**Omnidirectional training robot with mounting tower**

**Who and why**
- Technical schools and university labs order it from our catalogue to teach driving, sensing and programming.
- Student teams add their own modules and sensors.

**What it does**
- Drives in any direction and turns on the spot.
- Senses obstacles on every side. Touching one also stops it.
- Has a stop control that no student program can override.

**Targets**
- 300 a year.
- Base no more than 500 mm across, over its bumper.
- Mass up to 35 kg with its fittings. Two people lift it.
- Payload 30 kg, carried low. Up to 8 kg of this may ride at laptop height, 4 kg at any one place.
- Laptop surface 700 to 900 mm above the floor. At a standstill it bears 300 N, spread over it, from someone leaning.
- At least 0.6 m/s unladen in every direction; 0.5 m/s laden.
- Stops within 300 mm from full speed.
- 24 V, about 110 W with all drives at their rating, 4 h of lessons per charge.

**Where it works**
- Dry rooms with level, hard floors. Only the tyres may touch mat edges of up to 4 mm.

**What it must take**
- Teaching modules up to 130 mm wide, held by M4 screws.
- A laptop, 322 x 226 x 28 mm.
- A webcam with a 1/4-20 thread.
- A laser scanner, 76 mm across and 41 mm high, with four M3 threads on a 40 mm square. It needs a clear view of the whole front half.
- Shelves and sensors at several heights on the tower.

**Service**
- A school technician changes a battery or a drive with hand tools and without soldering.

**Cost**
- Works cost of 4,500 euros at most, bought fittings included.

# The design

**Three wheels, and where the weight may sit**

I start with the floor contact. Moving in any direction without steering means omni wheels, three or four of them. At the 500 mm limit, four wheels would put the tipping lines about 130 mm from the centre, against 92 mm for three. But four wheels on a stiff frame need springing to stay on the floor, and a fourth drive costs money. I take three, 120 degrees apart, and a base of 450 mm over the bumper. The wheels stand 175 mm from the centre. Each has two rows of rollers 31 mm apart, so the inner row is at 159.5 mm and the tipping lines lie only 80 mm out.

That decides where the payload goes. With 30 kg at 100 mm ahead of the centre and 27.5 kg of robot on the centre, the common centre of mass lies 30 × 100 / 57.5 = 52 mm forward, 28 mm inside the line. Braking at 0.6 m/s² keeps the load inside it for any centre of mass below 28 × 9.81 / 0.6 = 458 mm. So the payload rides low, in an open front bay between the two front drives. Its plain walls are 145 mm apart and slotted walls continue outward, with slots and holes for M4 screws.

**Folding each drive into its sector**

A bought 24 V motor gives 0.057 Nm at 3,600 rpm. Through 32:1 the wheel turns at 112 rpm, which on a 60 mm radius is 0.71 m/s. In the worst direction one wheel rolls squarely and the robot does just that; in the best it does 0.82 m/s. At 77% efficiency the wheel gets 1.4 Nm rated and 4.6 Nm at the current limit.

The need: 57.5 kg at 0.6 m/s² takes 35 N, and 5% rolling resistance adds 28 N. The busiest wheel takes two thirds of that, 42 N or 2.5 Nm, for 0.8 s. Cruising takes 1.1 Nm. Both fit.

A gear unit 48 mm long with the motor and encoder, 103 mm, in line behind it would reach 57 mm past the robot's centre, and 32 mm past it even with a 500 mm base. Three such drives collide. So the motor lies above the gear unit, and a 2:1 toothed belt joins them ahead of a bought 16:1 planetary unit.

The gear unit's output bears 160 N sideways. A wheel can carry 300 N: robot, payload and a leaning person make about 860 N on three wheels. I therefore give the wheel its own shaft on two 6902 bearings, 20 mm apart. With 300 N on the outer rollers, 45 mm outside the outer bearing, that bearing takes 300 × 65 / 20 = 975 N of the 2,250 N it bears at rest. An Oldham coupling with a bronze disc passes torque and takes up 0.5 mm of offset. Its friction should put about 80 N on the gear output at peak torque, still to be tested.

The rollers are TPU on nylon cores with oiled bronze bushes. Their pins must be hardened: 300 N on one end, 8.7 mm from the support, gives up to 430 MPa in a 3.95 mm pin. Cheeks of glass-filled nylon clamp the pins. A wheel has four identical cheeks and the product twelve, which pays for a mould at 3,600 a year.

**A frame without tooling**

A die-cast or moulded tub would spread a large tool over 300 robots a year. Laser-cut 304 sheet needs none, so cost decides for a welded frame with a screwed-on deck: floor and deck 2.66 mm, rim and bay walls 1.9 mm. Tabs or pins locate most of the pieces for welding. The rim's lower edge stands 9 mm above the floor, 1 mm below the bumper, and is the skid if the robot tips. Besides the wheel cheeks and roller treads, only three domed ABS covers and one nylon controller shell are moulded, for the sake of their shape.

Cost also picks sealed lead batteries over lithium. Two 12 V, 9 Ah blocks fill the rear bays. They are 151 mm long. Lying across, they are too wide for a 145 mm bay; lying outward, they would reach 208 mm from the centre, under the handle, whose inside is at 193 mm. So they stand on end. A steel strap bows across each rear bay as a lifting handle.

**A tower that someone leans on**

A bought square tube would be cheap, but clinch nuts cannot be pressed in from inside it. I use three flat plates of 2.66 mm, fitted with nuts while open, then riveted into a triangle with bent corners. Hook slots and M5 nuts repeat every 100 mm, at five levels. Two platforms hook on at the rear. With 150 N at the outer holes of one, 177 mm from the tower face, and about 37 mm between hook and foot, the two hooks pull some 720 N, or 360 N each.

The scanner stands 104 mm ahead of the centre. Everything at its scanning height lies behind it, so the front half is clear.

**Seeing, stopping and wiring**

Nine infrared sensors, 40 degrees apart, see about 290 mm beyond the bumper. Unladen, the controller limits itself to 0.82 m/s and 1.5 m/s²; with 50 ms of delay it stops in 0.224 + 0.041 = 0.265 m. Laden, at 0.5 m/s and 0.6 m/s², it needs 0.23 m. The power button, a red stop button and the contact strip in the bumper clear a hardware latch in the motor relay's coil circuit. No program can set it again while any of them is pressed, and the stop button stays down until it is turned by hand; after that, it takes a new start from the microcontroller.

Sensor leads are tied to the floor plate, clear of wheels and belts. They end at a small board on the floor. Its link lead and the leads of the drives, batteries and charge socket plug into a junction board under the deck, and the controller docks onto it through a 32-pole connector.

Assembly follows from this: weld the frame, fit sensors and leads, lower in the finished drives, plug in the junction board, then add deck, batteries, covers, tower, controller and platforms. A drive comes out as one module after the parts above it.

**Against the brief**

- Volume: processes suit 300 a year, except that the controller shell's mould is hard to justify. A thermoformed shell has to be worked out and priced against it.
- Width: met, 450 mm, and 496 mm with the wider base. The laptop's corner overhangs the bumper by about 1 mm, and its slack lock cable hangs out further, so it is tied up with a tie from the box, though the model shows it loose.
- Mass: open, to be weighed. By its volumes the model weighs about 30.3 kg without leads, more than the 27.5 kg estimated at first, thick tower plates included. The larger batteries add 2 kg, and the wider base, grips, sensors and strips about 2 kg more. These 34.3 kg leave only 0.7 kg to the limit, and the leads take part of that. If the robot comes out over it, thinner tower plates have to be worked out. The tipping sums keep 27.5 kg, as a lighter robot tips sooner. With payload, 64.3 kg ask (39 + 32) × 2/3 × 0.06 = 2.8 Nm of the busiest wheel, which still fits, and 1.3 Nm in cruising. That is within a tenth of the rated 1.4 Nm, and the 5% rolling resistance is a guess: it must be measured laden, and a stronger motor chosen if it is higher. With someone leaning, a wheel carries (631 + 300) / 3 = 310 N on average, and a payload 140 mm ahead adds 294 × 140 / 262 / 2 = 78 N to each front wheel. These 390 N are more than reckoned above, but the outer bearing then takes 390 × 65 / 20 = 1,270 N, still below its 2,250 N. Two handles serve two people, but the grips lie 99 mm behind the centre, so each person's other hand must steady the front. The front needs a grip on each side for this; its place and fixing have to be worked out.
- Payload: 30 kg is met with its centre up to 100 mm ahead of the robot's, and missed for a deep module. At 140 mm, 7 mm are left to the tipping line and braking lifts the rear wheel. So the base must grow to 496 mm, wheels included but the bay no deeper; 91 − 73 = 18 mm then allow a centre of mass up to 294 mm high. Drives, rim and covers have to be laid out again for it. With the payload at half the height of the bay I expect it at about 190 mm. With 4 kg on each platform at the worst place, I estimate that a wheel lifts at 1.1 m/s² against the 0.6 m/s² limit; to be tested. With a deep module as well, the centre of mass lies (22 × 140 + 8 × 100) / 57.5 = 67 mm forward and some 290 mm up, and even on the wider base a wheel lifts at 24 × 9.81 / 290 = 0.8 m/s². So the laden limit is 0.6 m/s²; the robot stops in 0.208 + 0.025 = 0.233 m.
- Laptop height: met, 785 mm.
- Leaning: 300 N spread over both platforms, to be tested. On the rim of one platform, about 270 × 80 / 142 = 150 N tips the robot. The wider base makes it 270 × 91 / 131 = 190 N; beyond that the rim must catch the robot, to be tested with 300 N there.
- Any direction and speed: met, 0.71 m/s or more unladen; 0.5 m/s laden stays open until the rolling resistance is known.
- Stopping: met by calculation, 265 mm.
- Sensing: missed for thin and for high obstacles. The beams cover all sides but are 154 mm apart at the bumper, so a thin chair leg can pass between them. The bumper's 3 mm stroke trips the stop but gives no braking distance. Its top is 26 mm above the floor, so a table edge is not felt. At the stopping distance, 265 mm out, the gaps are 335 mm, and the wheels leave no room for infrared sensors in front of them. So an ultrasonic sensor with a beam 80 degrees wide must go beside each of the nine; on the wider base these beams meet 2 × 240 × cos 20° − 248 = 203 mm out, to be tested with shoes and chair legs. Covers, controller, platforms and the tower's corners need contact strips in the bumper's circuit, and the platforms must be cut back to clear those on the corners. The slots, fixings, leads and inputs of these sensors and strips have to be worked out.
- Stop control: met in hardware. The power button and the bumper hold the stop only while they are pressed; after that, a restart rests with the microcontroller. So a separate red stop button on the controller stays down until it is turned by hand, and holds the latch cleared till then.
- Supply: met, 24 V; 86 W of motors and 25 W of computer make 111 W.
- Running time: likely missed, to be tested. 216 Wh over 4 h allows 54 W on average, and lead cells give less at that rate. Lessons take about half of 111 W, so it needs 12 Ah blocks, 98 mm deep instead of 65 and 1 kg heavier each: 288 × 0.85 / 4 = 61 W. That is only a tenth above a guess, and it shrinks as the blocks age, so the draw of real lessons must be measured and the 4 h tried with worn blocks too. On this base the larger blocks leave 193 − 57.5 − 98 = 37.5 mm between bay wall and handle, for leads and fingers together. So they have to wait for the wider base, where the handle moves out, and their straps and leads have to be laid out with it.
- Floor edges: 5 mm under the cheeks at the lowest point leave 1 mm over a 4 mm edge, less what the tyres give under load. That has to be measured, and the treads made firmer if the cheeks touch. Crossing an edge sideways with full load is to be tested.
- Modules: met, 145 mm between the walls, M4 slots. With the scanner fitted, they must go in between the rim and its shelf, through a gap of 115 mm.
- Laptop, webcam and scanner: met. The laptop rests on its feet, and its lock cable only tethers it. So a hook-and-loop strap over the lid, screwed to a hole in each platform, holds it down; it is opened to use the laptop, and only while the robot stands.
- Tower heights: met, five levels.
- Service: met with hand tools and plugs, but slow. In reverse order of assembly, a battery needs the laptop, both platforms and the controller off; a belt also needs all three covers, the deck with its tower and the junction board off.
- Cost: not costed. Parts, work and bought fittings, with all that is still to be added, must be priced against the 4,500 euros before release. Sheet without tooling, lead batteries, three drives and bought gear units serve it.

There is no holding brake, so it must be parked on the level.

The wider base, the front grips, the larger batteries, the ultrasonic sensors and the upper contact strips are not in the model below yet. All of them hold up its release: the batteries for the 4 h of lessons, the others to protect people.

design.py (build123d, millimetres) builds the pieces and their assembly, and ends with product, the parts list, where each made piece names the folder of its shop programs. Its other words: bodies: what moves as one, the first standing still; joins: how the copies of a body hold; joints: a tree, each at 0 in the pose drawn; couples: gears, screws, belts and cables; rolls: how it runs on the floor; cables: drawn only; order: each copy with the way it comes from, and how far; show: about six seconds of the product at work; along: threaded on before the wire is fixed; carries: the load of its use; yearly: how many are made in a year; spec: the ratings, loads, sizes and flows of such a product; drives: what moves each axis; tools: tool points with their payload. Part 1 of 4:

FILE: design.py
"""Three-wheel omnidirectional training robot with mounting tower.

The loading bay faces -y. Bearings count from there toward +x. Chassis and tower pieces are built at bearing 0 and turned into place.
In a drive, u is the distance from the robot's centre along the wheel axis and t the distance to the side of that axis.
"""

from functools import cache
from itertools import cycle
from math import cos, degrees, radians, sin, sqrt, tan

from build123d import *


# Stainless sheet: 16, 14, 12 and 11 gauge. Every bend has an inner radius of one thickness unless it is named.
# Cut edges are broken: small pieces in the tumbler, large ones with a brush.
THIN, SHEET, PLATE, THICK = 1.52, 1.9, 2.66, 3.04
CLEAR = {3: 3.4, 4: 4.5, 5: 5.5, 6: 6.6}
PITCH = {3: 0.5, 4: 0.7, 5: 0.8, 6: 1.0}
TAB_PLAY, LEAD_IN = 0.2, 0.4
SMALL_STANDOFF, LARGE_STANDOFF, NUT_HOLE = 4.2, 7.1, {3: 4.2, 4: 5.4, 5: 6.4}  # mounting holes of the clinch parts
BAYS, DRIVES = (0, 120, 240), (60, 180, 300)

# Chassis
BUMPER_R, BUMPER_Z = 225, (10, 26)
RIM_R, RIM_LOW, RIM_TOP = 219, 9, 77  # the rim stands below the bumper, as a skid
RIM_IN = RIM_R - SHEET
RIM_PLAY, RIM_TAB, RIM_TAB_BEARINGS = 0.3, 12, [bay + turn for bay in BAYS for turn in (-20, 20)]
LEDGE_R = 205
FLOOR_TOP = 16
FLOOR_LOW = FLOOR_TOP - PLATE
DECK_TOP = 187
DECK_LOW = DECK_TOP - PLATE
BAY_BACK, BAY_HALF = 57.5, 72.5
NECK_T, HOUSE_T = 34, 68
WALL_FOOT_U, WALL_END_U, WALL_BRIDGE_Z = 185.5, 202.5, 69
WALL_SHOULDER_Z, WALL_END_Z = 179, 160
WALL_TAB, WALL_TAB_U = 20, 150
SLOT_W = 5
FAN_U = (133, 181)
FAN_SLOTS = ((157, 148.5), (137, 132), (117, 115), (96, 96), (74, 75), (53, 53), (31, 31))
NECK_SLOTS = ((64, 160), (64, 138), (64, 116), (76, 93), (76, 71))
NECK_SLOT_END = 95
BACK_SLOT_X, BACK_SLOT_L, BACK_SLOTS = 19, 16, (25, 40, 62, 74, 86, 108, 120)
SIDE_HOLE_Y, SIDE_HOLE_Z = -100, (72, 155)
BAY_SOCKET_X, BAY_SOCKET_Z, BAY_SOCKET = 11, 168, (13, 10)
DECK_END_U, DECK_TAB_U, DECK_TAB_LOW = 94, 77, 167
DECK_TAB_T = NECK_T - SHEET - TAB_PLAY
DECK_SCREW_U, DECK_SCREW_Z = 84, 175.5
DECK_SLOTS = ((47, 20), (58, 22), (70, 40), (82, 40))
WHEEL_GAP_U, WHEEL_GAP_T = 137, 46
LUG_U, COVER_SCREW_Z = 215.6, 93.5
LUG_HALF = sqrt(RIM_IN**2 - LUG_U**2)
ADAPTER_HALF, ADAPTER_Y = 58, (-88, -150)
ADAPTER_SCREWS = [(x, y) for x in (-53, 53) for y in (-95, -143)]
HANDLE_R, HANDLE_ARC, HANDLE_Z, HANDLE_END_U = 198, 70, (141, 158), 145
HANDLE_T, HANDLE_PIN_U = 4.76, 160
CHARGE_BEARING, RIM_SOCKET_Z = 149, 48
BUMPER_LEAD_BEARING, BUMPER_LEAD_Z, BUMPER_LEAD_D, BUMPER_SLEEVE_L, BUMPER_GAP = 196, 21, 4, 5, 0.5

# Cable ties hold the thin leads down on the floor, clear of wheels and belts, and the link lead on a post
LEAD_D, LINK_D, TIE_W, TIE_T, TIE_SPAN, TIE_HOLE, TIE_HOLE_PITCH = 2, 3, 2.5, 1, 4.2, 3, 5.7
WALL_RUN_T, WALL_TIE_U, NECK_RUN_T, NECK_TIE_U = 60, (178, 130), 27.6, (86, 52)
RIM_RUN_R, RIM_TIE_TURNS, POST_TIE_Z = 209, (12, 28), (130, 105, 80)
FLOOR_TIES = [*(Rot(0, 0, drive) * Pos(side * t, -u) for drive in DRIVES for side in (-1, 1) for t, run in ((WALL_RUN_T, WALL_TIE_U), (NECK_RUN_T, NECK_TIE_U)) for u in run),
              *(Rot(0, 0, bay + turn) * Pos(0, -RIM_RUN_R) * Rot(0, 0, 90) for bay in BAYS for turn in RIM_TIE_TURNS)]

# Distance sensors: Sharp GP2Y0A41, two holes 37 apart
SENSOR_BEARINGS = range(0, 360, 40)
SENSOR_Z, SENSOR_SLOT, SENSOR_HOLES = 45, (10, 30), 37
SENSOR_BACK, SENSOR_W, SENSOR_BRACKET_W, SENSOR_FOOT_R = 203.3, 13, 10, 211

# Batteries: 12 V blocks of 151 x 65 x 95 that stand on end, with their blades toward the front drives
BATTERY, BATTERY_V, BATTERY_ASIDE = (151, 65, 95), 116, 12
BATTERY_SEATS = [Rot(0, 0, bay) * Pos(0, -BATTERY_V) * Rot(0, 0, turn) * Pos(BATTERY_ASIDE, 0) for bay, turn in zip(BAYS[1:], (0, 180))]
BATTERY_LOW = FLOOR_TOP + SHEET
STRAP_X, STRAP_W, STRAP_T = 24, 20, 1.2
SEAT_PIN_X, SEAT_PIN_D = 30, 12
BLADE, BLADE_X, BLADE_Y = (6.35, 0.8, 8), 62, 20

# Omni wheel
WHEEL_R, WHEEL_U, ROW = 60, 175, 15.5
ROLLER_AT, ROLLER_L, CORE_L, CORE_END_D, CORE_MID_D, PIN_D, PIN_L = 41, 54, 55, 14, 26, 3.95, 65
CORE_BORE, PIN_GROOVE_L = 5, PIN_L + 0.4
BUSH_D, BUSH_BORE, BUSH_L, BUSH_SEAT_D, BUSH_PROUD = 8, 4, 12, 7.92, 0.3  # ISO 2795
THRUST_WASHER, ROLLER_PLAY = (8, 4, 0.5), 0.9  # DIN 988
BUSH_END = CORE_L / 2 + BUSH_PROUD
CHEEK_GAP = 2 * (BUSH_END + THRUST_WASHER[2]) + ROLLER_PLAY
CHEEK_R, CHEEK_FACE_R, CHEEK_T, CHEEK_SCREW_R, NUT_POCKET, NUT_POCKET_DEPTH = 55, 53.5, 4.5, 48, 5.6, 2
HUB_D, HUB_SPIGOT, HUB_SCREW_R = 42, 26, 17
HUB_HALF, DRUM_HALF = ROW + CHEEK_T, ROW - CHEEK_T
KEY, KEY_L, KEY_SEAT, KEYWAY_TO = 5, 25, 3, 9.8  # DIN 6885 A

# Drive module
GEAR_D, GEAR_U, GEAR_L, GEAR_SPIGOT, GEAR_PCD, GEAR_SHAFT = 42, 94, 48, 25, 32, 8
GEAR_SHAFT_L, GEAR_SHOULDER = 20, (12, 2.5)
GEAR_KEY, GEAR_KEY_L, GEAR_KEY_SEAT, GEAR_KEYWAY_TO, GEAR_KEY_U = 3, 12, 1.8, 5.4, 104  # DIN 6885 A, a size up, as gear units of 42 mm have it on their 8 mm shaft
INPUT_SPIGOT, INPUT_PCD, INPUT_SHAFT = 22, 34, 6
MOTOR_D, MOTOR_L, MOTOR_SHAFT, MOTOR_PCD, ENCODER_L = 42, 85, 5, 32, 18
MOTOR_U = GEAR_U - GEAR_L
MOTOR_SHAFT_L, INPUT_SHAFT_L, FLAT = 22, 30, 0.5
BELT_PITCH, BELT_W, BELT_T, BELT_CENTRES, TENSION = 5, 9, 1.7, 82, 3  # HTD 255-5M
MOTOR_Z = WHEEL_R + BELT_CENTRES
SMALL_TEETH, LARGE_TEETH, GEAR_RATIO = 12, 24, 16
GROOVE_W, GROOVE_DEPTH = 3.175, 2.1
PULLEY_U, PULLEY_HUB_D, PULLEY_TEETH, PULLEY_FLANGE, PULLEY_SCREW_Z = 42, 17, (8, 18), 1.2, 3.5
MOTOR_PULLEY, GEAR_PULLEY = (SMALL_TEETH, MOTOR_SHAFT, 22), (LARGE_TEETH, INPUT_SHAFT, 41)  # teeth, bore, flange
FLANGE_T, FLANGE_R, FLANGE_FOOT, FLANGE_WAIST_Z, RECESS_D, RECESS_DEPTH = 10, 30, 23, 34, 42, 5
FLANGE_BOLT_T, FLANGE_BOLT_DEPTH, DOWEL_D, DOWEL_SEAT_D, DOWEL_DEPTH = 14, 12, 4, 3.97, 7.5
FOOT_U = GEAR_U + FLANGE_T / 2
BRACKET_HALF, BRACKET_TOE_U, BRACKET_BOLT_U, BRACKET_BOLT_T = 23, 66, 59, 14
BRACKET_TOP = MOTOR_Z + MOTOR_D / 2
BEARING_D, BEARING_BORE, BEARING_W, BEARING_RING = 28, 15, 7, 19.2  # 6902
SPACER_L, HUB_SPACER_L = 13, 6
HOUSING_SPIGOT, HOUSING_FLANGE, HOUSING_FLANGE_D, HOUSING_D, HOUSING_PCD, LIP, LIP_D = 2, 7, 58, 36, 50, 2, 25
HOUSING_U = GEAR_U + FLANGE_T - HOUSING_SPIGOT
CLIP_T, CLIP_GROOVE, CLIP_GROOVE_D = 1.2, 1.3, 29.4  # DIN 472, 28
HUB_U = WHEEL_U - HUB_HALF
OUTER_BEARING_U = HUB_U - HUB_SPACER_L - BEARING_W
INNER_BEARING_U = OUTER_BEARING_U - SPACER_L - BEARING_W
HOUSING_L = OUTER_BEARING_U + BEARING_W + LIP - HOUSING_U
COLLAR_D, COLLAR_T, SHAFT_TAP_L = 19, 2.5, 13
JAW_W, JAW_H, JAW_PLAY, DISC_L, DISC_BORE, DISC_FLOAT = 6, 3.5, 0.04, 9, 9, 0.25  # Oldham coupling
SHAFT_U = INNER_BEARING_U - COLLAR_T - JAW_H
SHAFT_L = WHEEL_U + HUB_HALF - 0.5 - SHAFT_U
DISC_U = SHAFT_U + JAW_H - DISC_FLOAT - DISC_L
COUPLING_U = GEAR_U + GEAR_SHOULDER[1]
COUPLING_L = DISC_U - DISC_FLOAT + JAW_H - COUPLING_U
SET_SCREW_D, SET_SCREW_L, SET_SCREW_U = 4, 4, 106.5
JOURNAL_D, HUB_SEAT_D = 15.01, 14.98
END_WASHER_D = 24

# Mouldings
SKIN, DRAFT, DOME_R = 2.5, 1, 730
COVER_R, COVER_HALF, COVER_APEX, COVER_SIDE_T = 218.5, 72.5, 196, 2.2
COVER_CORNER_U, COVER_NECK, COVER_TONGUE_U = 122, (37, 101.5), 93
COVER_SKIRT, COVER_PILLAR = ((126, 170), (187, 158.5)), 189.5
PAD_APEX, PAD_DOME_R, PAD_INNER, PAD_OUTER = 195.5, 1150, (35.5, 80), (25, 193)
SHELL_R, SHELL_APEX, RIDGE_APEX, SHELL_BLEND = 206, 280, 284, (2.5, 0.8)  # outside and inside
FACE_SWEEP, FACE_AHEAD, PANEL_AHEAD = 13, 15, 10.8
NOTCH_IN, NOTCH_BACK, HORN = 30.6, 53, ((46, -36), (55, -33), 57.5)
RIDGE = ((58, -10), (72, 215))
DISH, DISH_Y = (46.5, 92), -16
VENTS = (((0, 97), (0, 189)), ((16, 89), (19, 188)), ((31, 78), (37, 185)), ((44.5, 66), (54, 182)))
VENT_W = 2.2
OPENING_X, OPENING_BROW = (59.5, 198.5), 7.5
BUTTON_AT, BUTTON_Z, BUTTON_D = (127.5, 51), 264, 16
STOP_AT = (-BUTTON_AT[0], BUTTON_AT[1])
SHELL_SCREW_BEARINGS, SHELL_SCREW_UP = (130, 180, 230), 10

# Controller
TRAY_LOW = DECK_LOW + 8
TRAY_TOP = TRAY_LOW + THIN
TRAY_EDGE, TRAY_TAB_R, TRAY_TAB_W = 7.3, 203, 16
TRAY_FEET = [(-62.5, -13), (62.5, -13)]
TRAY_RESTS = [(-20, 85), (20, 85)]
STAY_TURN, STAY_W, STAY_SCREW_Z = 20, 24, sum(HANDLE_Z) / 2  # the tray's stays on the handles
STAY_BEARINGS = (BAYS[1] + STAY_TURN, BAYS[2] - STAY_TURN)
PILLARS, PILLAR_L = [(-40.3, 6), (40.3, 6)], 80
DISH_Z = TRAY_TOP + PILLAR_L + SKIN
BOARD_T = 1.6
BOARD_LOW = TRAY_LOW + 5
BOARD_TOP = BOARD_LOW + BOARD_T
BOARD_R, BOARD_EDGE, BOARD_LEFT, BOARD_FRONT, BOARD_BACK = 197, 8.5, -24, 58, 142
BOARD_HOLES = [(91, 30), (130, 47), (166, 48), (122, 134), (45, 134), (-17, 134), (30, 62)]
BUTTON_PLUG, STOP_PLUG, PC_POWER_PLUG, PC_LINK_PLUG, PC_LAN_PLUG, POWER_PITCH = (86, 66), (-10, 100), (-3, 134), (13, 134), (128, 59), 3.96
CARRIER_HOLES = [(-72, 6), (-150, 6), (-72, 118), (-140, 118)]
DOCK_Y, DOCK, DOCK_SCREW_X, DOCK_POLES, DOCK_FLANGE_T = 66, (46, 11), 27.5, 16, 4
PANEL_X, PANEL_FOOT_X, PANEL_SCREW_X, PANEL_SCREW_Y = (56.5, 199.5), 68, (84, 186), 9
POLE, TERMINALS, TERMINAL_H, TERMINAL_OUT = 3.5, ((95.5, 17), (172.5, 13)), 22, 29
JACK_X, JACK = 138, (16, 13.5)
GRILLE_X, GRILLE_PITCH, GRILLE_SLOTS, GRILLE_W, GRILLE_LOW = 66.5, 5.9, 11, 2.6, 229
USB_X, LAN_X, PORT, VGA_X, VGA_Z = 166.5, 187, (15, 29), 175, 239
ANTENNA_X, ANTENNA_Z, ANTENNA_LEAN, ANTENNA_OUT, ANTENNA_L = (122, 101, 80), 243, (5, 2, -7), 26.5, 82
SMA_D, SMA_FLAT, SMA_L, SMA_ENGAGED = 6.35, 2.75, 11, 7  # RP-SMA
SENSOR_BOARD_R, SENSOR_BOARD_LOW, SENSOR_BOARD_HOLE_R, SENSOR_PLUG_R = 40, FLOOR_LOW + 8, 14, 31
SENSOR_BOARD_TOP = SENSOR_BOARD_LOW + BOARD_T
BUMPER_HEADER = (270, -33, 0)  # the bearing that it faces, to the side, and out from the centre

# Junction board, on three posts over the sensor board
POST_L, POST_FLATS = 145, 5.5
JUNCTION_LOW = SENSOR_BOARD_TOP + POST_L
JUNCTION_TOP = JUNCTION_LOW + BOARD_T
JUNCTION_FRONT, JUNCTION_BAY, JUNCTION_WING, JUNCTION_TONGUE = 22, 30, (41, 10), (24.5, 86)
# Its headers, by the middle of their pins: the bearing that they face, to the side, and out from the centre
DRIVE_HEADERS = [(DRIVES[0], 0, 30), (DRIVES[1], 0, 75), (DRIVES[2], 0, 30), (BAYS[0], BAY_SOCKET_X, 1)]
BATTERY_HEADERS = [(BAYS[1], BAY_SOCKET_X, 17), (BAYS[2], -BAY_SOCKET_X, 17)]
CHARGE_HEADER, LINK_HEADER = (BAYS[1], -BAY_SOCKET_X, 20), (BAYS[0], -BAY_SOCKET_X, 15)
# Header and plug: width, height, and from the pins to the header's back, its mouth and the plug's end
MICRO_FIT, XT30, JST_XH = (12.6, 8, 2, 10.4, 20), (10, 5.2, 1.8, 13, 21), (7.4, 6, 2.3, 9.2, 12)
JST_PH = {poles: (2 * poles + 2, 4.8, 1.4, 6.2, 9) for poles in (2, 3, 5)}
LATCH_W, LATCH_TOP = 4, 11  # of a Micro-Fit plug; 3.8 stay free under the deck

# Tower and platforms
TOWER_TOP, TOWER_IN, TOWER_BEND, TOWER_HALF, TOWER_RECESS = 778, 26.3, 4, 38.5, 28
WINDOW, WINDOW_Z, WINDOW_PITCH, WINDOWS = 24, 712, 100, 4
HOOK_X, HOOK_SLOT, HOOK_Z = 9.3, (4, 17), 772
NUT_Z, TOWER_SMALL_HOLES = 763, (738, 335)
ARCH, SEAT_SCREW_Z, SEAT_HALF, SEAT_TOP, SEAT_T = (20, 21), (217, 264), 22, 273, 6.35
TOWER_INSIDE = TOWER_IN - PLATE
SEAT_U = TOWER_INSIDE - TAB_PLAY
RIVET_X, RIVET_Z = 33.3, (308, 424, 540, 656, 772)
PLATFORM_TOP, PLATFORM_R, SKIRT_H, PLATFORM_DEPTH, PLATFORM_START, PLATFORM_KINK = 785, 222, 15, 40, 51, 142
PLATFORM_BOLT_U, PLATFORM_BOLT_Z = 187, 770
PLATFORM_SLIT_AT, PLATFORM_SLIT = (95, 764), (1.8, 15)
PLATFORM_RINGS, PLATFORM_STEP = (203, 181, 159, 137, 115), 12
RIB_END, RIB_FOOT_Z, SKIRT_ARC = 196, 733, 119.8
RIB_TAB, RIB_TAB_Y = 12, (-70, -170)

# Fittings
CAMERA_Y, CAMERA_Z, CAMERA_SCREW_Z = -72, 478, NUT_Z - 3 * WINDOW_PITCH
LIDAR_Y, LIDAR_D, LIDAR_H = -104, 76, 41
LIDAR_SCREWS = [(x, LIDAR_Y + y) for x in (-20, 20) for y in (-20, 20)]
SHELF_LOW, SHELF_HALF, SHELF_END, SHELF_POSTS = DECK_LOW + 10, 31.5, -143, [(-10, -46), (10, -46)]
LAPTOP, LAPTOP_THIN, LAPTOP_AT, LAPTOP_TURN = (322, 226, 28), 17, (-6, -65), -8.5
LAPTOP_PORTS, LAPTOP_PORT_Z = (-133, -72), 11
LAPTOP_STRAP, LAPTOP_STRAP_SCREW_X = ((-161.5, 26.5), (169, 24.12)), PLATFORM_RINGS[1]  # its upper corners, and the holes at bearings 90 and 270
TAPE_T, TAPE_W = 0.3, 20
COVER_TAPES = ((0, 5.5), (-5, 6.55))  # to the side, and degrees down the pad

LOW = (Align.CENTER, Align.CENTER, Align.MIN)
HIGH = (Align.CENTER, Align.CENTER, Align.MAX)


def polar(r, bearing):
    return r * sin(radians(bearing)), -r * cos(radians(bearing))


def turned(point, angle):
    x, y = point
    return x * cos(radians(angle)) - y * sin(radians(angle)), x * sin(radians(angle)) + y * cos(radians(angle))


def by_drive(u, t):
    """A point beside the drive at bearing 60, t toward the front bay."""
    return turned((-t, -u), 60)


def both_sides(points):
    """A closed outline from its right half."""
    return [*points, *((-x, y) for x, y in reversed(points))]


def dome_z(apex, r):
    return apex - DOME_R + sqrt(DOME_R**2 - r**2)


def side_wall(t):
    """The upright plane t beside the drive at bearing 60: x is u, y is the height, z points into the front bay."""
    return Plane((*by_drive(0, t), 0), x_dir=(*by_drive(1, 0), 0), z_dir=(*by_drive(0, 1), 0))


def fan_slot_z(u):
    (u0, u1), (z0, z1) = FAN_U, FAN_SLOTS[0]
    return z0 + (z1 - z0) * (u - u0) / (u1 - u0)


def pulley_d(teeth):
    """Outside diameter of an HTD 5M pulley."""
    return round(teeth * BELT_PITCH / radians(180) - 1.14, 2)


NECK_START_U = 2 * BAY_BACK - NECK_T * sqrt(3)
NECK_END_U = (2 * BAY_HALF + NECK_T) / sqrt(3)
HOUSE_START_U = (2 * BAY_HALF + HOUSE_T) / sqrt(3)
TRAY_STANDOFFS = [*BOARD_HOLES, *(turned(p, -FACE_SWEEP) for p in CARRIER_HOLES)]


def corner_at(sketch, point):
    return sketch.vertices().sort_by_distance((*point, 0))[0]


def folded(points, thickness, *radii):
    """The section of a bent sheet: points follow one face, and the metal lies to their left. radii: inside each bend."""
    near = [Vector(p) for p in points]
    ways = [(b - a).normalized() for a, b in zip(near, near[1:])]
    lefts = [Vector(-w.Y, w.X) for w in ways]
    far = [p + (a + b) * (thickness / (1 + a.dot(b))) for p, a, b in zip(near, [lefts[0], *lefts], [*lefts, lefts[-1]])]
    with BuildSketch() as section:
        Polygon(*[(p.X, p.Y) for p in near + far[::-1]], align=None)
        for p, q, a, b, radius in zip(near[1:], far[1:], ways, ways[1:], cycle(radii or [thickness])):
            inner, outer = (q, p) if a.cross(b).Z > 0 else (p, q)
            fillet(corner_at(section, (outer.X, outer.Y)), radius + thickness)
            fillet(corner_at(section, (inner.X, inner.Y)), radius)
    return section.sketch


def slot_between(a, b, width):
    """A round-ended slot whose tips lie at a and b."""
    a, b = Vector(a), Vector(b)
    SlotCenterPoint((a + b) / 2, b - (b - a).normalized() * (width / 2), width)


def vent_between(a, b):
    """A slot of the bay walls from a to b, with upright ends."""
    with BuildSketch() as vent:
        Polygon(*[(u, z + side * SLOT_W / 2) for (u, z), side in ((a, -1), (b, -1), (b, 1), (a, 1))], align=None)
        fillet(vent.vertices(), 0.8)
    return vent.sketch


def round_steps(*points):
    """The half section of a turned piece from (diameter, z) points, to revolve about z."""
    with BuildSketch(Plane.XZ) as half:
        Polygon(*[(d / 2, z) for d, z in points], align=None)
    return half.sketch


@cache
def dome(apex, radius=DOME_R):
    """All that lies under a spherical dome."""
    reach = 240
    with BuildPart() as under:
        with BuildSketch(Plane.XZ):
            with BuildLine():
                arc = CenterArc((0, apex - radius), radius, 90, -20)
                Polyline(arc @ 1, ((arc @ 1).X, -reach), (0, -reach), (0, apex))
            make_face()
        revolve()
    return under.part.rotate(Axis.Z, -90)


def drafted(plan, low, high, angle=DRAFT):
    """A plan raised from low to high; its sides lean in by the angle."""
    with BuildPart() as block:
        extrude(Plane.XY.offset(low) * plan, high - low, dir=(0, 0, 1))
        draft([f for f in block.faces() if abs(f.normal_at().Z) < 0.5], Plane.XY.offset(low), angle)
    return block.part


def plan_of(points, radius=None):
    """A polygon, cut off by a circle about the robot's centre if a radius is given."""
    area = sum(a[0] * b[1] - a[1] * b[0] for a, b in zip(points, [*points[1:], points[0]]))
    with BuildSketch() as plan:
        Polygon(*(points if area > 0 else points[::-1]), align=None)
        if radius:
            with Locations(Rot(0, 0, -90 if max(y for _, y in points) > radius else 90)):
                Circle(radius, mode=Mode.INTERSECT)
    return plan.sketch


# Chassis: a laser-welded stainless frame


def rim_tabs(bearings):
    """Tabs that lie in the rim's notches and end just short of its outside."""
    with Locations(*[Rot(0, 0, b) * Pos(0, RIM_PLAY - RIM_R) for b in bearings]):
        Rectangle(RIM_TAB, 2 * SHEET, align=(Align.CENTER, Align.MIN))


def make_floor_plate():
    """Six tabs carry and clock the rim. Wheel gaps"""
    with BuildPart() as floor:
        with BuildSketch(Plane.XY.offset(FLOOR_LOW)):
            Circle(RIM_IN - RIM_PLAY)
            rim_tabs(RIM_TAB_BEARINGS)
            with PolarLocations(0, 3, DRIVES[0]):
                with Locations((0, -WHEEL_GAP_U - 50)):
                    RectangleRounded(2 * WHEEL_GAP_T, 100, 8, mode=Mode.SUBTRACT)
                with Locations((-FLANGE_BOLT_T, -FOOT_U), (FLANGE_BOLT_T, -FOOT_U)):
                    Circle(CLEAR[5] / 2, mode=Mode.SUBTRACT)
                with Locations((0, -FOOT_U)):
                    Circle((DOWEL_D + TAB_PLAY) / 2, mode=Mode.SUBTRACT)
                with Locations((-BRACKET_BOLT_T, -BRACKET_BOLT_U), (BRACKET_BOLT_T, -BRACKET_BOLT_U)):
                    Circle(CLEAR[4] / 2, mode=Mode.SUBTRACT)
                with Locations((-HOUSE_T + SHEET / 2, -WALL_TAB_U), (HOUSE_T - SHEET / 2, -WALL_TAB_U)):
                    Rectangle(SHEET + TAB_PLAY, WALL_TAB + 4 * TAB_PLAY, mode=Mode.SUBTRACT)
            with PolarLocations(0, 3):
                with Locations((0, -BAY_BACK + SHEET / 2)):
                    Rectangle(WALL_TAB + TAB_PLAY, SHEET + TAB_PLAY, mode=Mode.SUBTRACT)
                with Locations((0, -SENSOR_BOARD_HOLE_R)):
                    Circle(SMALL_STANDOFF / 2, mode=Mode.SUBTRACT)
            with Locations(*BATTERY_SEATS):
                with GridLocations(2 * STRAP_X, BATTERY[1] + 3, 2, 2):
                    SlotOverall(STRAP_W + 5, 3, mode=Mode.SUBTRACT)
                with GridLocations(2 * SEAT_PIN_X, 1, 2, 1):
                    Circle(SEAT_PIN_D / 2, mode=Mode.SUBTRACT)
            with Locations(*FLOOR_TIES), GridLocations(TIE_HOLE_PITCH, 1, 2, 1):
                Circle(TIE_HOLE / 2, mode=Mode.SUBTRACT)
            with Locations(*[polar(SENSOR_FOOT_R, b) for b in SENSOR_BEARINGS]):
                Circle(CLEAR[3] / 2, mode=Mode.SUBTRACT)
            with Locations(*ADAPTER_SCREWS):
                Circle(NUT_HOLE[4] / 2, mode=Mode.SUBTRACT)
            with Locations((0, -117)):
                RectangleRounded(92, 38, 5, mode=Mode.SUBTRACT)
        extrude(amount=PLATE)
    return floor.part


def make_rim_band():
    """Rolled from one strip; the seam lies at the rear. Notches take the tabs of the floor and of the ledges."""
    with BuildPart() as rim:
        with BuildSketch(Plane.YZ):
            with Locations((RIM_IN, RIM_LOW)):
                Rectangle(SHEET, RIM_TOP - RIM_LOW, align=Align.MIN)
        revolve(revolution_arc=359.96)
        for bearing in SENSOR_BEARINGS:
            with BuildSketch(Plane.XZ.rotated((0, 0, bearing)).offset(RIM_IN - 2)):
                with Locations((0, SENSOR_Z)):
                    RectangleRounded(*SENSOR_SLOT, 1.5)
            extrude(amount=6, mode=Mode.SUBTRACT)
        for bearing in RIM_TAB_BEARINGS:
            with BuildSketch(Plane.XZ.rotated((0, 0, bearing)).offset(RIM_IN - 2)):
                for z, side in ((FLOOR_TOP, Align.MAX), (RIM_TOP - SHEET, Align.MIN)):
                    with Locations((0, z)):
                        Rectangle(RIM_TAB + 2 * RIM_PLAY, FLOOR_TOP, align=(Align.CENTER, side))
            extrude(amount=6, mode=Mode.SUBTRACT)
        for bearing, z, hole in ((CHARGE_BEARING, RIM_SOCKET_Z, 8.2), (BUMPER_LEAD_BEARING, BUMPER_LEAD_Z, BUMPER_LEAD_D + TAB_PLAY)):
            with BuildSketch(Plane.XZ.rotated((0, 0, bearing)).offset(RIM_IN - 2)):
                with Locations((0, z)):
                    Circle(hole / 2)
            extrude(amount=6, mode=Mode.SUBTRACT)
    return rim.part


def make_rim_ledge():
    with BuildPart() as ledge:
        with BuildSketch(Plane.XY.offset(RIM_TOP - SHEET)):
            add(plan_of(both_sides([by_drive(150, HOUSE_T), by_drive(240, HOUSE_T), (100, -260)]), RIM_IN - RIM_PLAY / 2))
            Circle(LEDGE_R, mode=Mode.SUBTRACT)
            rim_tabs(RIM_TAB_BEARINGS[:2])
        extrude(amount=SHEET)
    return ledge.part


def make_bay_wall():
    """Seven faces from one blank. The slots, and two holes in each side, take the M4 screws of bay modules."""
    right = [by_drive(NECK_START_U, NECK_T), by_drive(NECK_END_U, NECK_T), by_drive(HOUSE_START_U, HOUSE_T), by_drive(WALL_END_U, HOUSE_T)]
    tab_low = FLOOR_LOW + 0.3
    step_y, corner_y = -right[1][1] + 3, -right[2][1] - 4
    fan = [vent_between((FAN_U[0], inner), (FAN_U[1], outer)) for inner, outer in FAN_SLOTS]
    neck = [vent_between((start, z), (NECK_SLOT_END, z)) for start, z in NECK_SLOTS]
    with BuildPart() as wall:
        extrude(Plane.XY.offset(FLOOR_TOP) * folded([(0, -BAY_BACK), *right], SHEET), DECK_LOW - FLOOR_TOP)
        with BuildSketch(Plane.YZ.offset(BAY_HALF - 6)):
            Polygon((-200, WALL_SHOULDER_Z), (-corner_y, WALL_SHOULDER_Z), (-step_y, DECK_LOW), (-200, DECK_LOW), align=None)
        extrude(amount=120, mode=Mode.SUBTRACT)
        with BuildSketch(Plane.YZ.offset(BAY_HALF)), Locations(*[(SIDE_HOLE_Y, z) for z in SIDE_HOLE_Z]):
            Circle(CLEAR[4] / 2)
        extrude(amount=SHEET, mode=Mode.SUBTRACT)
        with BuildSketch(side_wall(HOUSE_T)):
            Polygon((FAN_U[0] - 5, WALL_SHOULDER_Z), (WALL_END_U, WALL_END_Z), (WALL_END_U, WALL_SHOULDER_Z), align=None)
            with Locations((WALL_FOOT_U, WALL_BRIDGE_Z)):
                Rectangle(30, 80, align=(Align.MIN, Align.MAX))
            add(fan)
        extrude(amount=-SHEET, mode=Mode.SUBTRACT)
        with BuildSketch(side_wall(HOUSE_T)):
            with Locations((WALL_TAB_U, tab_low)):
                Rectangle(WALL_TAB, PLATE, align=(Align.CENTER, Align.MIN))
        extrude(amount=-SHEET)
        with BuildSketch(side_wall(NECK_T)):
            add(neck)
            with Locations((DECK_SCREW_U, DECK_SCREW_Z)):
                Circle(CLEAR[4] / 2)
        extrude(amount=-SHEET, mode=Mode.SUBTRACT)
        with BuildSketch(Plane.XZ.offset(BAY_BACK)):
            with Locations(*[(BACK_SLOT_X, z) for z in BACK_SLOTS]):
                SlotOverall(BACK_SLOT_L, SLOT_W)
            with Locations((BAY_SOCKET_X, BAY_SOCKET_Z)):
                RectangleRounded(*BAY_SOCKET, 1)
        extrude(amount=-SHEET, mode=Mode.SUBTRACT)
        with BuildSketch(Plane.XZ.offset(BAY_BACK)):
            with Locations((0, tab_low)):
                Rectangle(WALL_TAB / 2, PLATE, align=Align.MIN)
        extrude(amount=-SHEET)
        mirror(about=Plane.YZ)
    return wall.part


def make_cover_lug():
    """Stands as a chord inside the rim and takes the cover's screw; the welding jig holds it by that thread"""
    with BuildPart() as lug:
        with BuildSketch(Plane.XZ.offset(LUG_U)) as outline:
            Polygon(*both_sides([(LUG_HALF, RIM_TOP - 13), (LUG_HALF, RIM_TOP - 1), (5, RIM_TOP - 1), (5, COVER_SCREW_Z + 4.5)]), align=None)
            fillet(outline.vertices().filter_by(lambda v: abs(v.X) < 10), 3)
            with Locations((0, COVER_SCREW_Z)):
                Circle(1.5, mode=Mode.SUBTRACT)
        extrude(amount=-THICK)
    return lug.part


def make_battery_seat():
    """A cradle with a lip at each side of the battery, pinned to the floor through two holes for welding"""
    half = BATTERY[2] / 2 + 2 * SHEET
    with BuildPart() as seat:
        section = folded([(-half, FLOOR_TOP + 16), (-half, FLOOR_TOP), (half, FLOOR_TOP), (half, FLOOR_TOP + 16)], SHEET)
        extrude(Plane.XZ * section, 20, both=True)
        with Locations((0, 0, FLOOR_TOP)), GridLocations(2 * SEAT_PIN_X, 1, 2, 1):
            Cylinder(SEAT_PIN_D / 2, SHEET, align=LOW, mode=Mode.SUBTRACT)
    return seat.part


def handle_strap():
    """A bowed strap across a battery bay, pinned through the wall's top slots and welded on. The battery lifts out inside the bow."""
    low, high = HANDLE_Z
    lean = radians(DRIVES[0] - HANDLE_ARC / 2)
    side = [by_drive((HANDLE_R - HOUSE_T * sin(lean)) / cos(lean), HOUSE_T), by_drive(HANDLE_END_U, HOUSE_T)]
    apex = (0, -HANDLE_R / cos(radians(HANDLE_ARC / 2)))
    section = folded([*both_sides(side)[2:], apex, *side], HANDLE_T, HANDLE_T, HANDLE_R - HANDLE_T)
    with BuildPart() as strap:
        extrude(Plane.XY.offset(low) * section, high - low, dir=(0, 0, 1))
        with BuildPart(mode=Mode.SUBTRACT):
            with Locations(side_wall(HOUSE_T)), Locations((HANDLE_PIN_U, fan_slot_z(HANDLE_PIN_U))):
                Cylinder(SLOT_W / 2, HANDLE_T, align=LOW)
            mirror(about=Plane.YZ)
    return strap.part


def make_handle():
    """A thread M5 on each side of the grip, so that both handles are alike."""
    strap = handle_strap()
    with BuildPart() as handle:
        add(strap)
        for turn in (-STAY_TURN, STAY_TURN):
            with Locations(Plane.XZ.rotated((0, 0, turn)).offset(HANDLE_R)), Locations((0, STAY_SCREW_Z)):
                Cylinder(2.5, HANDLE_T + 1, align=HIGH, mode=Mode.SUBTRACT)
    return handle.part


def make_deck():
    """Three arms over the drives, each with two tabs folded down inside the walls. It carries no wiring, and lifts off the docking socket."""
    tab_t = DECK_TAB_T
    bend_t = tab_t - 2 * PLATE
    shoulder_u = DECK_TAB_U - PLATE
    arm = [(NECK_T, -NECK_START_U), (NECK_T, -shoulder_u), (bend_t, -shoulder_u), (bend_t, -DECK_END_U)]
    with BuildPart() as deck:
        with BuildSketch(Plane.XY.offset(DECK_LOW)):
            add(plan_of([turned(p, drive) for drive in DRIVES for p in both_sides(arm)[::-1]]))
            with PolarLocations(0, 3, DRIVES[0]), Locations((0, -shoulder_u - PLATE / 2)), GridLocations(2 * bend_t, 1, 2, 1):
                Circle(PLATE / 2, mode=Mode.SUBTRACT)  # round ends of the bend reliefs
            for u, length in DECK_SLOTS:
                with Locations(*[Rot(0, 0, drive) * Pos(0, -u) for drive in DRIVES[::2]]):
                    SlotOverall(length, 4, mode=Mode.SUBTRACT)
            with PolarLocations(0, 3), Locations((0, SEAT_T / 2 - SEAT_U)), GridLocations(ARCH[0] / 2 + SEAT_HALF, 1, 2, 1):
                Rectangle(SEAT_HALF - ARCH[0] / 2 + TAB_PLAY, SEAT_T + TAB_PLAY, mode=Mode.SUBTRACT)
            with Locations(*TRAY_FEET, *TRAY_RESTS, *SHELF_POSTS):
                Circle(LARGE_STANDOFF / 2, mode=Mode.SUBTRACT)
            with Locations((0, DOCK_Y)):
                RectangleRounded(DOCK[0] + 1, DOCK[1] + 1, 1.5, mode=Mode.SUBTRACT)
                with GridLocations(2 * DOCK_SCREW_X, 1, 2, 1):
                    Circle(2, mode=Mode.SUBTRACT)
        extrude(amount=PLATE)
        channel = folded([(tab_t, DECK_TAB_LOW), (tab_t, DECK_TOP), (bend_t - 1, DECK_TOP)], PLATE)
        for drive in DRIVES:
            for turn, start in ((0, DECK_TAB_U), (180, -DECK_END_U)):
                extrude(Plane.XZ.rotated((0, 0, drive + turn)).offset(start) * channel, DECK_END_U - DECK_TAB_U)
            with Locations(Rot(0, 0, drive) * Pos(0, -DECK_SCREW_U, DECK_SCREW_Z) * Rot(0, 90, 0)):
                Cylinder(NUT_HOLE[4] / 2, 2 * tab_t, mode=Mode.SUBTRACT)
    return deck.part


def make_tower_seat():
    """An upright inside each tower face, tabbed through the deck and welded in a jig that has the tower's inside size"""
    with BuildPart() as seat:
        with BuildSketch(Plane.XZ.offset(SEAT_U)):
            Polygon(*both_sides([(SEAT_HALF, DECK_LOW + 0.3), (SEAT_HALF, SEAT_SCREW_Z[0]), (7, SEAT_TOP)]), align=None)
            with Locations((0, DECK_TOP)):
                RectangleRounded(ARCH[0], 2 * ARCH[1], 4, mode=Mode.SUBTRACT)
            with Locations(*[(0, z) for z in SEAT_SCREW_Z]):
                Circle(2.5, mode=Mode.SUBTRACT)
        extrude(amount=-SEAT_T)
    return seat.part


def make_adapter_plate():
    """Takes the line sensors: an M10 inductive one in the middle, optical ones in the slots."""
    with BuildPart() as plate:
        with BuildSketch(Plane.XY.offset(FLOOR_TOP)):
            with Locations((0, sum(ADAPTER_Y) / 2)):
                RectangleRounded(2 * ADAPTER_HALF, ADAPTER_Y[0] - ADAPTER_Y[1], 3)
            with Locations(*ADAPTER_SCREWS):
                Circle(CLEAR[4] / 2, mode=Mode.SUBTRACT)
            with Locations((0, -106)):
                Circle(5.5, mode=Mode.SUBTRACT)
            with Locations((0, -125)), GridLocations(56, 8.5, 2, 2):
                SlotOverall(38, CLEAR[4], mode=Mode.SUBTRACT)
        extrude(amount=PLATE)
    return plate.part


def make_sensor_bracket():
    """Holds a distance sensor upright behind its slot"""
    back = SENSOR_BACK - THICK
    with BuildPart() as bracket:
        extrude(Plane.YZ * folded([(0.7 - RIM_IN, FLOOR_TOP), (-back, FLOOR_TOP), (-back, WALL_BRIDGE_Z - 0.5)], THICK), SENSOR_BRACKET_W / 2, both=True)
        with Locations((0, -SENSOR_FOOT_R, FLOOR_TOP)):
            Cylinder(1.5, THICK, align=LOW, mode=Mode.SUBTRACT)
        with Locations(Plane.XZ.offset(back)), Locations((0, SENSOR_Z)), GridLocations(1, SENSOR_HOLES, 1, 2):
            Cylinder(1.5, THICK, align=LOW, mode=Mode.SUBTRACT)
    return bracket.part




def make_drive_flange():
    """z = 0 is the face toward the gear unit; the origin lies on the wheel axis and y is up."""
    foot, waist = FLOOR_TOP - WHEEL_R, FLANGE_WAIST_Z - WHEEL_R
    with BuildPart() as flange:
        with BuildSketch():
            with BuildLine():
                Polyline((-FLANGE_R, 0), (-FLANGE_R, waist + 7), (-FLANGE_FOOT, waist), (-FLANGE_FOOT, foot), (FLANGE_FOOT, foot), (FLANGE_FOOT, waist), (FLANGE_R, waist + 7), (FLANGE_R, 0))
                CenterArc((0, 0), FLANGE_R, 0, 180)
            make_face()
        extrude(amount=FLANGE_T)
        fillet(flange.edges().filter_by(Axis.Z).filter_by(lambda e: abs(e.center().Y - waist) < 0.1), 8)
        revolve(round_steps((0, 0), (GEAR_SPIGOT, 0), (GEAR_SPIGOT, FLANGE_T - RECESS_DEPTH), (RECESS_D, FLANGE_T - RECESS_DEPTH), (RECESS_D, FLANGE_T - LEAD_IN), (RECESS_D + 2 * LEAD_IN, FLANGE_T), (0, FLANGE_T)), mode=Mode.SUBTRACT)
        with PolarLocations(GEAR_PCD / 2, 4):
            Cylinder(CLEAR[4] / 2, FLANGE_T, align=LOW, mode=Mode.SUBTRACT)
        with PolarLocations(HOUSING_PCD / 2, 4, 45):
            Cylinder(2, FLANGE_T, align=LOW, mode=Mode.SUBTRACT)
        with Locations(Pos(0, foot, FLANGE_T / 2) * Rot(-90, 0, 0)):
            with GridLocations(2 * FLANGE_BOLT_T, 1, 2, 1):
                Cylinder(2.5, FLANGE_BOLT_DEPTH, align=LOW, mode=Mode.SUBTRACT)
                Cylinder(2.1, FLANGE_BOLT_DEPTH + 2, align=LOW, mode=Mode.SUBTRACT)
            Cylinder(DOWEL_SEAT_D / 2, DOWEL_DEPTH + 1.5, align=LOW, mode=Mode.SUBTRACT)
    return flange.part


def make_motor_bracket():
    """Sits on the gear unit's input spigot. The motor slides in the slots to tension the belt."""
    back = MOTOR_U - PLATE
    with BuildPart() as bracket:
        extrude(Plane.YZ * folded([(-BRACKET_TOE_U, FLOOR_TOP), (-back, FLOOR_TOP), (-back, BRACKET_TOP)], PLATE), BRACKET_HALF, both=True)
        fillet(bracket.edges().filter_by(Axis.Y).group_by(Axis.Z)[-1], 10)
        with BuildSketch(Plane.XZ.offset(back)):
            with Locations((0, WHEEL_R)):
                Circle(INPUT_SPIGOT / 2)
                with PolarLocations(INPUT_PCD / 2, 4, 45):
                    Circle(CLEAR[3] / 2)
            with Locations((0, MOTOR_Z)):
                SlotCenterToCenter(TENSION, INPUT_SPIGOT + 0.3, 90)
                with GridLocations(MOTOR_PCD, 1, 2, 1):
                    SlotCenterToCenter(TENSION, CLEAR[3], 90)
        extrude(amount=PLATE, mode=Mode.SUBTRACT)
        with Locations((0, -BRACKET_BOLT_U, FLOOR_TOP)), GridLocations(2 * BRACKET_BOLT_T, 1, 2, 1):
            Cylinder(NUT_HOLE[4] / 2, PLATE, align=LOW, mode=Mode.SUBTRACT)
    return bracket.part


# Turned outlines are (diameter, z) points, each from a free end of the piece inward.
HOUSING_SPIGOT_D, HOUSING_MOUTH_D = RECESS_D - 0.03, BEARING_D + 1
HOUSING_SHOULDER = HOUSING_SPIGOT + HOUSING_FLANGE
CLIP_Z = INNER_BEARING_U - HOUSING_U - CLIP_GROOVE
HOUSING_BODY = [(HOUSING_D - 2, HOUSING_L), (HOUSING_D, HOUSING_L - 1), (HOUSING_D, HOUSING_SHOULDER), (HOUSING_FLANGE_D, HOUSING_SHOULDER), (HOUSING_FLANGE_D, HOUSING_SPIGOT)]
HOUSING_PILOT = [(HOUSING_SPIGOT_D - 2 * LEAD_IN, 0), (HOUSING_SPIGOT_D, LEAD_IN), (HOUSING_SPIGOT_D, HOUSING_SPIGOT)]
HOUSING_BORE = [(HOUSING_MOUTH_D + 1, 0), (HOUSING_MOUTH_D, 0.5), (HOUSING_MOUTH_D, CLIP_Z - 3.5), (BEARING_D, CLIP_Z - 2.5), (BEARING_D, HOUSING_L - LIP), (LIP_D, HOUSING_L - LIP), (LIP_D, HOUSING_L)]


def make_bearing_housing():
    """One bore takes both bearings between a lip and a circlip; the coupling turns in its mouth.

    The bearings carry the wheel alone: 300 N on the outer rollers put 980 N on the outer 6902, which bears 2250 at rest.
    """
    with BuildPart() as housing:
        revolve(round_steps(*HOUSING_BORE, *HOUSING_BODY, *HOUSING_PILOT[::-1]))
        with Locations((0, 0, CLIP_Z)):
            Cylinder(CLIP_GROOVE_D / 2, CLIP_GROOVE, align=LOW, mode=Mode.SUBTRACT)
        with PolarLocations(HOUSING_PCD / 2, 4, 45):
            Cylinder(CLEAR[4] / 2, HOUSING_SHOULDER, align=LOW, mode=Mode.SUBTRACT)
    return housing.part


COLLAR_L, JOURNAL_END, KEY_Z = INNER_BEARING_U - SHAFT_U, OUTER_BEARING_U + BEARING_W - SHAFT_U, WHEEL_U - SHAFT_U
SHAFT_SEATS = [(HUB_SEAT_D - 1.6, SHAFT_L), (HUB_SEAT_D, SHAFT_L - 0.8), (HUB_SEAT_D, JOURNAL_END + 0.5), (JOURNAL_D, JOURNAL_END), (JOURNAL_D, COLLAR_L), (COLLAR_D, COLLAR_L)]
SHAFT_COLLAR = [(COLLAR_D - 1, 0), (COLLAR_D, 0.5), (COLLAR_D, COLLAR_L)]
SHAFT_CENTRE_D, SHAFT_TAP_DRILL_L = 7, SHAFT_TAP_L + 3
TENON_W = JAW_W - JAW_PLAY


def cut_tenon(plane):
    """Leaves a tenon with lead-ins across the end of a collar. The plane's origin lies on that end, and its y points into the piece."""
    with BuildSketch(plane) as cheeks:
        Polygon((TENON_W / 2 - LEAD_IN, 0), (COLLAR_D, 0), (COLLAR_D, JAW_H), (TENON_W / 2, JAW_H), (TENON_W / 2, LEAD_IN), align=None)
        mirror(about=Plane.YZ)
    extrude(cheeks.sketch, COLLAR_D, both=True, mode=Mode.SUBTRACT)


def keyseat(shaft, width, length, depth, z):
    with BuildSketch(Plane.XZ.offset(depth - shaft / 2)) as seat, Locations((0, z)):
        SlotOverall(length, width, 90)
    extrude(seat.sketch, -width, mode=Mode.SUBTRACT)

def make_wheel_shaft():
    """The tenon on its collar is the driven half of the coupling; the other end is tapped M6."""
    tap = [(SHAFT_CENTRE_D, 0), (6, 0.5), (6, SHAFT_TAP_L), (5, SHAFT_TAP_L), (5, SHAFT_TAP_DRILL_L), (0, SHAFT_TAP_DRILL_L + 1.5)]
    with BuildPart() as shaft:
        revolve(round_steps((0, 0), *SHAFT_COLLAR[:-1], *SHAFT_SEATS[::-1], *[(d, SHAFT_L - depth) for d, depth in tap]))
        keyseat(BEARING_BORE, KEY, KEY_L, KEY_SEAT, KEY_Z)
        cut_tenon(Plane.XZ)
    return shaft.part


COUPLING_OUTSIDE = [(COLLAR_D - 1, COUPLING_L), (COLLAR_D, COUPLING_L - 0.5), (COLLAR_D, 0)]


def make_coupling_hub():
    """Keyed to the gear unit's output against its shoulder; the set screw bears on the key."""
    with BuildPart() as hub:
        revolve(round_steps(*COUPLING_OUTSIDE, (GEAR_SHAFT + 2 * LEAD_IN, 0), (GEAR_SHAFT, LEAD_IN), (GEAR_SHAFT, COUPLING_L)))
        Box(GEAR_KEY, GEAR_KEYWAY_TO, COUPLING_L, align=(Align.CENTER, Align.MIN, Align.MIN), mode=Mode.SUBTRACT)
        with Locations(Pos(0, 0, SET_SCREW_U - COUPLING_U) * Rot(-90, 0, 0)):
            Cylinder(SET_SCREW_D / 2, COLLAR_D, align=LOW, mode=Mode.SUBTRACT)
        cut_tenon(Plane((0, 0, COUPLING_L), x_dir=(0, -1, 0), z_dir=(1, 0, 0)))
    return hub.part


def make_coupling_disc():
    """Floats, greased, on the two crossed tenons, so that it passes torque but none of the wheel's load; it takes up 0.5 of offset.

    4.6 Nm press 27 MPa on its flanks, and their friction puts 80 N on the gear unit's output.
    """
    with BuildPart() as disc:
        Cylinder(COLLAR_D / 2, DISC_L, align=LOW)
        Cylinder(DISC_BORE / 2, DISC_L, align=LOW, mode=Mode.SUBTRACT)
        Box(COLLAR_D, JAW_W, JAW_H, align=LOW, mode=Mode.SUBTRACT)
        with Locations((0, 0, DISC_L)):
            Box(JAW_W, COLLAR_D, JAW_H, align=HIGH, mode=Mode.SUBTRACT)
    return disc.part


INNER_SPACER, OUTER_SPACER = (COLLAR_D, BEARING_BORE + 0.1), (BEARING_D - 0.1, LIP_D)


def ring(outside, bore, length):
    with BuildPart() as tube:
        Cylinder(outside / 2, length, align=LOW)
        Cylinder(bore / 2, length, align=LOW, mode=Mode.SUBTRACT)
    return tube.part


def make_inner_spacer():
    return ring(*INNER_SPACER, SPACER_L)


def make_hub_spacer():
    return ring(*INNER_SPACER, HUB_SPACER_L)


def make_outer_spacer():
    return ring(*OUTER_SPACER, SPACER_L)


def make_end_washer():
    return ring(END_WASHER_D, CLEAR[6], PLATE)


def pulley(teeth, bore, flange_d):
    """z = 0 is the hub's end. The two pulleys face each other, so that their flanges guide opposite edges of the belt."""
    start, end = PULLEY_TEETH
    with BuildPart() as wheel:
        with BuildSketch(Plane.XY.offset(start)):
            Circle(pulley_d(teeth) / 2)
            with PolarLocations(pulley_d(teeth) / 2 - GROOVE_DEPTH + 3, teeth):
                SlotOverall(6, GROOVE_W, mode=Mode.SUBTRACT)
        extrude(amount=end - start)
        Cylinder(PULLEY_HUB_D / 2, start, align=LOW)
        with Locations((0, 0, start)):
            Cylinder(flange_d / 2, PULLEY_FLANGE, align=HIGH)
        revolve(round_steps((0, 0), (bore + 2 * LEAD_IN, 0), (bore, LEAD_IN), (bore, end - LEAD_IN), (bore + 2 * LEAD_IN, end), (0, end)), mode=Mode.SUBTRACT)
        with Locations(Pos(0, 0, PULLEY_SCREW_Z) * Rot(-90, 0, 0)):
            Cylinder(1.5, PULLEY_HUB_D, align=LOW, mode=Mode.SUBTRACT)
    return wheel.part


def make_motor_pulley():
    return pulley(*MOTOR_PULLEY)


def make_gear_pulley():
    return pulley(*GEAR_PULLEY)


# Omni wheel: two rows of three rollers, each row clamped between two cheeks

HUB_SPIGOT_D = HUB_SPIGOT - 0.1
ROW_TURN = {1: -90, -1: -30}
HUB_END = [(HUB_SPIGOT_D - 1, HUB_HALF), (HUB_SPIGOT_D, HUB_HALF - 0.5), (HUB_SPIGOT_D, DRUM_HALF), (HUB_D, DRUM_HALF)]
HUB_MOUTH = [(BEARING_BORE + 1, HUB_HALF), (BEARING_BORE, HUB_HALF - 0.5)]


def make_wheel_hub():
    half = [*HUB_MOUTH[::-1], *HUB_END]
    with BuildPart() as hub:
        revolve(round_steps(*half, *[(d, -z) for d, z in reversed(half)]))
        Box(KEY, KEYWAY_TO, 2 * HUB_HALF, align=(Align.CENTER, Align.MIN, Align.CENTER), mode=Mode.SUBTRACT)
        with PolarLocations(HUB_SCREW_R, 6, 30):
            Cylinder(2, 2 * DRUM_HALF, mode=Mode.SUBTRACT)
    return hub.part


def make_wheel_cheek():
    """z = 0 is the plane of the roller pins, which lie in half-round grooves and register the two cheeks."""
    with BuildSketch() as pocket:
        with Locations((2 * ROLLER_AT, 0)):
            Circle(WHEEL_R + 1.5)
            Rectangle(3 * WHEEL_R, CHEEK_GAP, mode=Mode.INTERSECT)
        fillet(pocket.vertices().filter_by(lambda v: v.X < ROLLER_AT and abs(v.Y) > 1), 2)
    with BuildSketch() as star:
        Circle(WHEEL_R)
        with PolarLocations(0, 3):
            add(pocket.sketch, mode=Mode.SUBTRACT)
    blank = drafted(star.sketch, 0, CHEEK_T)
    with BuildPart() as cheek:
        add(blank)
        Cone(CHEEK_R, CHEEK_FACE_R, CHEEK_T, align=LOW, mode=Mode.INTERSECT)
        Cone(HUB_SPIGOT / 2, HUB_SPIGOT / 2 + CHEEK_T * tan(radians(0.6)), CHEEK_T, align=LOW, mode=Mode.SUBTRACT)
        with PolarLocations(HUB_SCREW_R, 3, 60):
            Cylinder(CLEAR[4] / 2, CHEEK_T, align=LOW, mode=Mode.SUBTRACT)
        with PolarLocations(CHEEK_SCREW_R, 3, 60):
            Cylinder(CLEAR[3] / 2, CHEEK_T, align=LOW, mode=Mode.SUBTRACT)
        with BuildSketch(Plane.XY.offset(CHEEK_T)), PolarLocations(CHEEK_SCREW_R, 3, 60):
            RegularPolygon(NUT_POCKET / 2, 6, major_radius=False)
        extrude(amount=-NUT_POCKET_DEPTH, mode=Mode.SUBTRACT)
        with PolarLocations(ROLLER_AT, 3):
            Cylinder(PIN_D / 2, PIN_GROOVE_L, rotation=(90, 0, 0), mode=Mode.SUBTRACT)
    return cheek.part


CORE_NECK = ROLLER_L / 2 - 2
BUSH_SEAT = [(BUSH_SEAT_D + 2 * LEAD_IN, CORE_L / 2), (BUSH_SEAT_D, CORE_L / 2 - LEAD_IN), (BUSH_SEAT_D, BUSH_END - BUSH_L), (CORE_BORE, BUSH_END - BUSH_L)]


def barrel(end_r, mid_r, half, journal=None):
    """A barrel along z, with a journal out to the given half length at each end."""
    with BuildPart() as solid:
        with BuildSketch(Plane.XZ):
            with BuildLine():
                ThreePointArc((end_r, -half), (mid_r, 0), (end_r, half))
                ends = [(end_r, half), (end_r, journal), (0, journal)] if journal else [(end_r, half), (0, half)]
                Polyline(*ends, *[(r, -z) for r, z in reversed(ends)])
            make_face()
        revolve()
    return solid.part


def make_roller_core():
    """Takes an oiled bronze bush in each end. The bushes run on the pin, and their faces on steel washers.

    The bore, 4 G7, closes by 0.004 in its seat and leaves 0.05 to 0.07 of play on the undersize pin.
    Of the 0.9 of end play the tolerances may take 0.3, and the damp nylon 0.4.
    260 N at a roller's end at 0.8 m/s gives a PV of 0.7 in the bore and 0.65 on the face; the bronze bears 1.6.
    """
    blank = barrel(CORE_END_D / 2, CORE_MID_D / 2, CORE_NECK, CORE_L / 2)
    half = [(0, CORE_L / 2), *BUSH_SEAT]
    with BuildPart() as core:
        add(blank)
        revolve(round_steps(*half, *[(d, -z) for d, z in reversed(half)]), mode=Mode.SUBTRACT)
    return core.part


def roller_outline():
    """The crown is an arc of the wheel's radius, so that the wheel runs round."""
    return barrel(sqrt(WHEEL_R**2 - (ROLLER_L / 2) ** 2) - ROLLER_AT, WHEEL_R - ROLLER_AT, ROLLER_L / 2)


def make_roller_tread():
    outline, core = roller_outline(), barrel(CORE_END_D / 2, CORE_MID_D / 2, CORE_NECK, CORE_L / 2)
    with BuildPart() as tread:
        add(outline)
        add(core, mode=Mode.SUBTRACT)
    return tread.part


# Drive cover


def cover_pad(inset):
    (t0, u0), (t1, u1) = PAD_INNER, PAD_OUTER
    with BuildSketch() as plan:
        add(plan_of(both_sides([(t0 - inset, -u0), (t1 - inset, inset - u1)])))
        fillet(plan.vertices().group_by(Axis.Y)[0], 3.5 - inset)
    return drafted(plan.sketch, 165, 200, 4) & dome(PAD_APEX - inset, PAD_DOME_R - inset)


def outer_corners(cover):
    return cover.edges().filter_by(lambda e: e.center().Y < -140 and e.center().Z > RIM_TOP + 5 and (abs(e.center().X) > 60 or e.center().Y < -205))


@cache
def cover_skin():
    outline = both_sides([(COVER_NECK[0], -COVER_TONGUE_U), (COVER_NECK[0], -COVER_NECK[1]), (COVER_HALF, -COVER_CORNER_U), (COVER_HALF, -240)])
    block, pad, top = drafted(plan_of(outline, COVER_R), RIM_TOP, 200), cover_pad(0), dome(COVER_APEX)
    with BuildPart() as skin:
        add(top)
        add(pad)
        add(block, mode=Mode.INTERSECT)
        fillet(outer_corners(skin), 2)
    return skin.part


@cache
def cover_room():
    """The hollow, open toward the robot's centre, with the window in each side."""
    (u0, z0), (u1, z1) = COVER_SKIRT
    side = COVER_HALF - COVER_SIDE_T
    outline = both_sides([(COVER_HALF + 8, 8 - COVER_TONGUE_U), (COVER_HALF + 8, -u0 - 1.7), (side, -u0 - 1.7), (side, -240)])
    block = drafted(plan_of(outline, COVER_R - SKIN), RIM_TOP, 200) & dome(COVER_APEX - SKIN, DOME_R - SKIN)
    pad = cover_pad(SKIN) & drafted(plan_of(both_sides([(50, -COVER_TONGUE_U - 4), (50, -200)])), 160, 200)
    with BuildPart() as room:
        add(block)
        fillet(outer_corners(room), 0.8)
        add(pad)
        with BuildSketch(Plane.YZ):
            Polygon((-COVER_PILLAR, RIM_TOP), (-u0 + 5, RIM_TOP), (-u0 + 5, z0 + 1), (-u1, z1), align=None)
        extrude(amount=COVER_HALF + 4, both=True)
    return room.part


def make_drive_cover():
    skin, room = cover_skin(), cover_room()
    with BuildPart() as cover:
        add(skin)
        add(room, mode=Mode.SUBTRACT)
        with Locations(Plane.XZ.offset(COVER_R - 6)), Locations((0, COVER_SCREW_Z)):
            Cylinder(CLEAR[3] / 2, 8, align=LOW, mode=Mode.SUBTRACT)
    return cover.part


# Controller


def on_face(x, ahead):
    """A point by the controller's right face: x along it from the robot's centre, ahead toward the front."""
    return turned((x, -ahead), FACE_SWEEP)


def face_y(x, ahead):
    return (x * sin(radians(FACE_SWEEP)) - ahead) / cos(radians(FACE_SWEEP))
